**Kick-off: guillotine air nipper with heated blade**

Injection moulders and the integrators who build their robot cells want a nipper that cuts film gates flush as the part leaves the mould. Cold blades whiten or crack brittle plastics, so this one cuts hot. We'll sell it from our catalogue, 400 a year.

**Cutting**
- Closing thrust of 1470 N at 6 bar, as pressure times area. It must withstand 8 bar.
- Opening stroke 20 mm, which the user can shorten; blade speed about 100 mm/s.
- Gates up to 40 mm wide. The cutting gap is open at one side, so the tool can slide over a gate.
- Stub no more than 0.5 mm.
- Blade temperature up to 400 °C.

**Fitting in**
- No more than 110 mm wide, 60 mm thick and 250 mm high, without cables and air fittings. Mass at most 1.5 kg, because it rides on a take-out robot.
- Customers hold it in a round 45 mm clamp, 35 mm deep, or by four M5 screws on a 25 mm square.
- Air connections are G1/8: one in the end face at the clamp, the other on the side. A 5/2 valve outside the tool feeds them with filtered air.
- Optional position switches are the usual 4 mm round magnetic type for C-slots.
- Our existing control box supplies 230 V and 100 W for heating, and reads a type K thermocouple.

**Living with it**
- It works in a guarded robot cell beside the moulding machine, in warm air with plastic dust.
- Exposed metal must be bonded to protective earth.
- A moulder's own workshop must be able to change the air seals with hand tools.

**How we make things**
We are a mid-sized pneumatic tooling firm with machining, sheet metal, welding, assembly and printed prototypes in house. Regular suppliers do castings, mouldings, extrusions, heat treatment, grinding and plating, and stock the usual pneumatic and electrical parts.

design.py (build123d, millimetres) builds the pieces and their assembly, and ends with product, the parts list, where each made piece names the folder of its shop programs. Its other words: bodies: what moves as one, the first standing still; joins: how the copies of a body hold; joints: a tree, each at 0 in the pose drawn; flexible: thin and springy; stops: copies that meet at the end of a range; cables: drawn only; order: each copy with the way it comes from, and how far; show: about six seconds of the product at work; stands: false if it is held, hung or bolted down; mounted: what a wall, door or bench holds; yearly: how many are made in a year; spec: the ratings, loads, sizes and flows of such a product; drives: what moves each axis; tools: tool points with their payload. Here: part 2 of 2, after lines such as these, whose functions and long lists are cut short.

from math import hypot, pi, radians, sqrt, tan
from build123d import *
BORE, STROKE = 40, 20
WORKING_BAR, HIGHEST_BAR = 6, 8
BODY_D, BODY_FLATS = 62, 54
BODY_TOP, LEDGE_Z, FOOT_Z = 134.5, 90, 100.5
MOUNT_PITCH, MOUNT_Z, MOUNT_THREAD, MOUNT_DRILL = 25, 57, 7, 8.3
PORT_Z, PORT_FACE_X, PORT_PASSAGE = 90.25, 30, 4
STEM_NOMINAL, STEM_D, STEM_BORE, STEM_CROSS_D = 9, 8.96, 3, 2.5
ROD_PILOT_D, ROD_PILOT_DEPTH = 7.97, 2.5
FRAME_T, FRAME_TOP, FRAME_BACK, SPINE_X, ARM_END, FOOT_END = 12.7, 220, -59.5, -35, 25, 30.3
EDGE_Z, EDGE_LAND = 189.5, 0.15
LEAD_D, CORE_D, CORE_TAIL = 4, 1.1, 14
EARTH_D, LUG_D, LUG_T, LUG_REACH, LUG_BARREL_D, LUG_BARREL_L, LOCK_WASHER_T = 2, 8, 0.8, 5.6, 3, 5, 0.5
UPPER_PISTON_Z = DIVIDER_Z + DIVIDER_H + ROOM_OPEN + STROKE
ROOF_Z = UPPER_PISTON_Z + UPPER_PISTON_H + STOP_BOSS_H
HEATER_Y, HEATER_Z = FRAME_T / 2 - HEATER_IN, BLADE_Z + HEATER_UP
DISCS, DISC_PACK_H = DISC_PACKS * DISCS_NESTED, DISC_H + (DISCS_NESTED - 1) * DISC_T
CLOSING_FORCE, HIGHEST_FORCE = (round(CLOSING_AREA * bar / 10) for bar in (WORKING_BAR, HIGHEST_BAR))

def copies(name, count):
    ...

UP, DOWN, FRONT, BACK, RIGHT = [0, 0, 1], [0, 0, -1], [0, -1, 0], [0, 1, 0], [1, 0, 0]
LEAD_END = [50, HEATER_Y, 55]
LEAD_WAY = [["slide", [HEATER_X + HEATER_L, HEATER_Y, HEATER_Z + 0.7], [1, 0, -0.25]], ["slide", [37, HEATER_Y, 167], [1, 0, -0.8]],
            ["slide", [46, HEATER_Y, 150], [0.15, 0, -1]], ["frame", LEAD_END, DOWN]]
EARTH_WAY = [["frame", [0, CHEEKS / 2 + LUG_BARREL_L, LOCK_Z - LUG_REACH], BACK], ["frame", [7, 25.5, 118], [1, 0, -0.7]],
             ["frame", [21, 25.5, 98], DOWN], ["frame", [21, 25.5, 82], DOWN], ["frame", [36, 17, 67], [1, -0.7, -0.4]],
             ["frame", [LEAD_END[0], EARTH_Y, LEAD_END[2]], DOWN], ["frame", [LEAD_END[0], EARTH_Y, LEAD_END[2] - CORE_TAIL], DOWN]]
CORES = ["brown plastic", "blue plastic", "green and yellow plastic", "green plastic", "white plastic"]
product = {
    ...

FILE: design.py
    "bodies": {
        "frame": ["Body-1", "Shank-1", "Frame-1"],
        "slide": ["Lower piston-1", "Upper piston-1", "Stem-1", "Neck seal-1", "Magnet ring-1", "Carrier-1", "Insulator-1", "Moving blade-1", "Heater-1",
                  *[copy for name in ("Piston seal", "Guide ring", "Rod", "Rod screw", "Blade pin", "Blade screw", "Heater screw") for copy in copies(name, 2)],
                  *copies("Sealing washer", 4), *copies("Spring washer", 2 * DISCS)],
    },
    # The threads of tie screws, rod screws and stem also take a medium thread locker, a 200 C grade at the carrier
    "joins": [*[[copy, "Body-1", "press"] for copy in copies("Dowel", 4)], *[[copy, "Frame-1", "press"] for copy in copies("Bush", 4)],
              *[[copy, "Carrier-1", "press"] for copy in copies("Blade pin", 2)]],
    "joints": [{"name": "blade", "type": "slide", "on": "frame", "moves": "slide", "at": [0, 0, BODY_TOP], "axis": UP, "range": [-STROKE, 0]}],
    "stops": [{"joint": "blade", "at": 0, "between": ["Upper piston-1", "Body-1"]},
              {"joint": "blade", "at": -STROKE, "between": ["Carrier-1", "Stop screw-1"]}],
    # Both pistons close the blade; the upper one alone opens it, with 690 N at 6 bar. The forces are pressure times area, before friction
    "drives": [{"joint": "blade", "by": ["Body-1", "Upper piston-1"], "rated": CLOSING_FORCE, "peak": HIGHEST_FORCE, "speed": 100, "brake": False}],
    "tools": [{"on": "Moving blade-1", "at": [0, FRAME_T / 2, EDGE_Z], "payload_kg": 0}],
    # Air, 2 to 6 bar and 8 at most, from the cell's 5/2 valve with meter-out throttles: the bottom port closes, the port under the spine opens.
    # Heater rail, 230 V and 0.43 A, from the separate control box, which holds switch, fuse, regulator and heat alarm: three cores of the lead.
    # Thermocouple, type K, to that box's input: the lead's other two cores.
    # The body's own earth wire runs from its lug, along the lead, to the box's earth point.
    # Optional magnetic switches, 24 V, slide into the slots and read the magnet ring; none is fitted.
    # The blades are unguarded and work inside a robot cell, whose stop button dumps the air and cuts the heater rail.
    # Lead and earth wire are 1.2 m long, are tied together to the robot's tooling below the slack loop, and end in the box's glands; only their first stretch is drawn
    "cables": [{"d": LEAD_D, "finish": "#d9d7cc rubber", "through": LEAD_WAY},
               *[{"d": CORE_D, "finish": finish, "through": [*LEAD_WAY, ["frame", [LEAD_END[0] + 1.5 * (k - 2), HEATER_Y, LEAD_END[2] - CORE_TAIL], DOWN]]}
                 for k, finish in enumerate(CORES)],
               {"d": EARTH_D, "finish": "green and yellow plastic", "through": EARTH_WAY}],
    "order": [
        {"group": "carrier", "steps": [
            {"put": ["Carrier-1"]},
            {"put": copies("Blade pin", 2), "from": DOWN, "travel": 15}]},
        {"group": "stack", "steps": [
            {"put": ["Moving blade-1"]},
            {"put": ["Insulator-1"], "from": DOWN, "travel": 10},
            {"put": ["@carrier"], "from": DOWN, "travel": 15},
            *[{"put": copies("Spring washer", 2 * DISCS)[2 * k:2 * k + 2], "from": DOWN, "travel": 10} for k in range(DISCS)],
            {"put": copies("Blade screw", 2), "from": DOWN, "travel": 20},
            {"put": ["Heater-1"], "from": RIGHT, "travel": 55},
            {"put": copies("Heater screw", 2), "from": FRONT, "travel": 10}]},
        {"group": "head", "steps": [
            {"put": ["Frame-1"]},
            {"put": ["Bush-1", "Bush-2"], "from": DOWN, "travel": 35},
            {"put": ["Bush-3", "Bush-4"], "from": DOWN, "travel": 20},
            {"put": ["Stop screw-1"], "from": DOWN, "travel": 40}]},
        {"group": "upper piston", "steps": [
            {"put": ["Upper piston-1"]},
            {"put": ["Piston seal-2"], "from": UP, "travel": 12},
            {"put": ["Magnet ring-1"], "from": UP, "travel": 8},
            {"put": ["Guide ring-2"], "from": DOWN, "travel": 8},
            {"put": ["Sealing washer-3", "Sealing washer-4"], "from": UP, "travel": 8}]},
        {"group": "divider", "steps": [
            {"put": ["Divider-1"]},
            {"put": ["Stem seal-1"], "from": UP, "travel": 8},
            {"put": ["Divider seal-1"], "from": UP, "travel": 8}]},
        {"group": "lower piston", "steps": [
            {"put": ["Lower piston-1"]},
            {"put": ["Piston seal-1"], "from": DOWN, "travel": 8},
            {"put": ["Guide ring-1"], "from": UP, "travel": 8}]},
        {"put": ["Body-1"]},
        {"put": copies("Rod seal", 2), "from": UP, "travel": 40},
        {"put": ["@head"], "from": UP, "travel": 50},
        {"put": copies("Dowel", 4), "from": FRONT, "travel": 35},
        # The lock screw seats the frame on the rear cheek before the upper piston is centred and tightened
        {"put": ["Lock pad-1"], "from": FRONT, "travel": 25},
        {"put": ["Lock screw-1"], "from": FRONT, "travel": 20},
        {"put": ["Lock nut-1"], "from": FRONT, "travel": 15},
        {"put": copies("Rod", 2), "from": DOWN, "travel": 115},
        {"put": ["@stack"], "path": [[0, 0, ROD_PILOT_DEPTH + 0.5], [0, -30, 0]]},
        {"put": ["@upper piston"], "from": DOWN, "travel": 50},
        {"put": copies("Sealing washer", 2), "from": DOWN, "travel": 40},
        # The rod screws are tightened with the blade open, where the bushes hold the rods true
        {"put": copies("Rod screw", 2), "from": DOWN, "travel": 120},
        {"put": ["Stem-1"], "from": DOWN, "travel": 45},
        {"put": ["@divider"], "from": DOWN, "travel": 30},
        {"put": ["Neck seal-1"], "from": DOWN, "travel": 12},
        {"put": ["@lower piston"], "from": DOWN, "travel": 15},
        {"put": ["Shank-1"], "from": DOWN, "travel": 25},
        {"put": copies("Tie screw", 4), "from": UP, "travel": 100},
        {"put": ["Fixed blade-1"], "from": BACK, "travel": 15},
        {"put": copies("Clamp screw", 2), "from": FRONT, "travel": 15},
        {"put": copies("Stud", 2), "from": UP, "travel": 20},
        {"put": copies("Stud nut", 2), "from": UP, "travel": 10},
        {"put": ["Earth lug-1"], "from": BACK, "travel": 15},
        {"put": ["Lock washer-1"], "from": BACK, "travel": 15},
        {"put": ["Earth screw-1"], "from": BACK, "travel": 20},
        {"put": ["Plug seal-1"], "from": RIGHT, "travel": 10},
        {"put": ["Port plug-1"], "from": RIGHT, "travel": 12},
    ],
    "show": [{"move": {"blade": -STROKE}, "seconds": 0.8}, {"move": {"blade": -3}, "seconds": 0.7}, {"move": {"blade": 0}, "seconds": 2, "steady": True},
             {"move": {"blade": 0}, "seconds": 0.5}, {"move": {"blade": -STROKE}, "seconds": 0.8}, {"move": {"blade": 0}, "seconds": 1.2}],
    "stands": False,
    "mounted": ["Body-1"],
    "spec": {
        "size": [90, BODY_FLATS, FRAME_TOP], "grams": 1330, "volts": 230, "watts": 100, "hot": {"Heater-1": 400, "Moving blade-1": 400},
        "mates": [["Shank-1", "G1/8"], ["Body-1", "G1/8"], ["Body-1", "M5"], ["Body-1", f"holes {MOUNT_PITCH}"]],
        "work": [{"drive": "blade", "by": "fluid", "out": "blade", "travel": STROKE, "newtons": CLOSING_FORCE, "rated": CLOSING_FORCE}],
        "loads": [{"on": "Fixed blade-1", "newtons": HIGHEST_FORCE, "way": UP, "at": [0, FRAME_T / 2, EDGE_Z]},
                  {"on": "Moving blade-1", "newtons": HIGHEST_FORCE, "way": DOWN, "at": [0, FRAME_T / 2, EDGE_Z]},
                  {"in": "Body-1", "bar": HIGHEST_BAR}, {"in": "Shank-1", "bar": HIGHEST_BAR}],
        "flows": [{"of": "air", "bar": HIGHEST_BAR, "in": [0, 0, 3], "out": [0, 15, UPPER_PISTON_Z - 5], "bore": STEM_CROSS_D},
                  {"of": "air", "bar": HIGHEST_BAR, "in": [3 - PORT_FACE_X, 0, PORT_Z], "out": [0, 15, ROOF_Z - 1], "bore": 1.5}],
    },
}
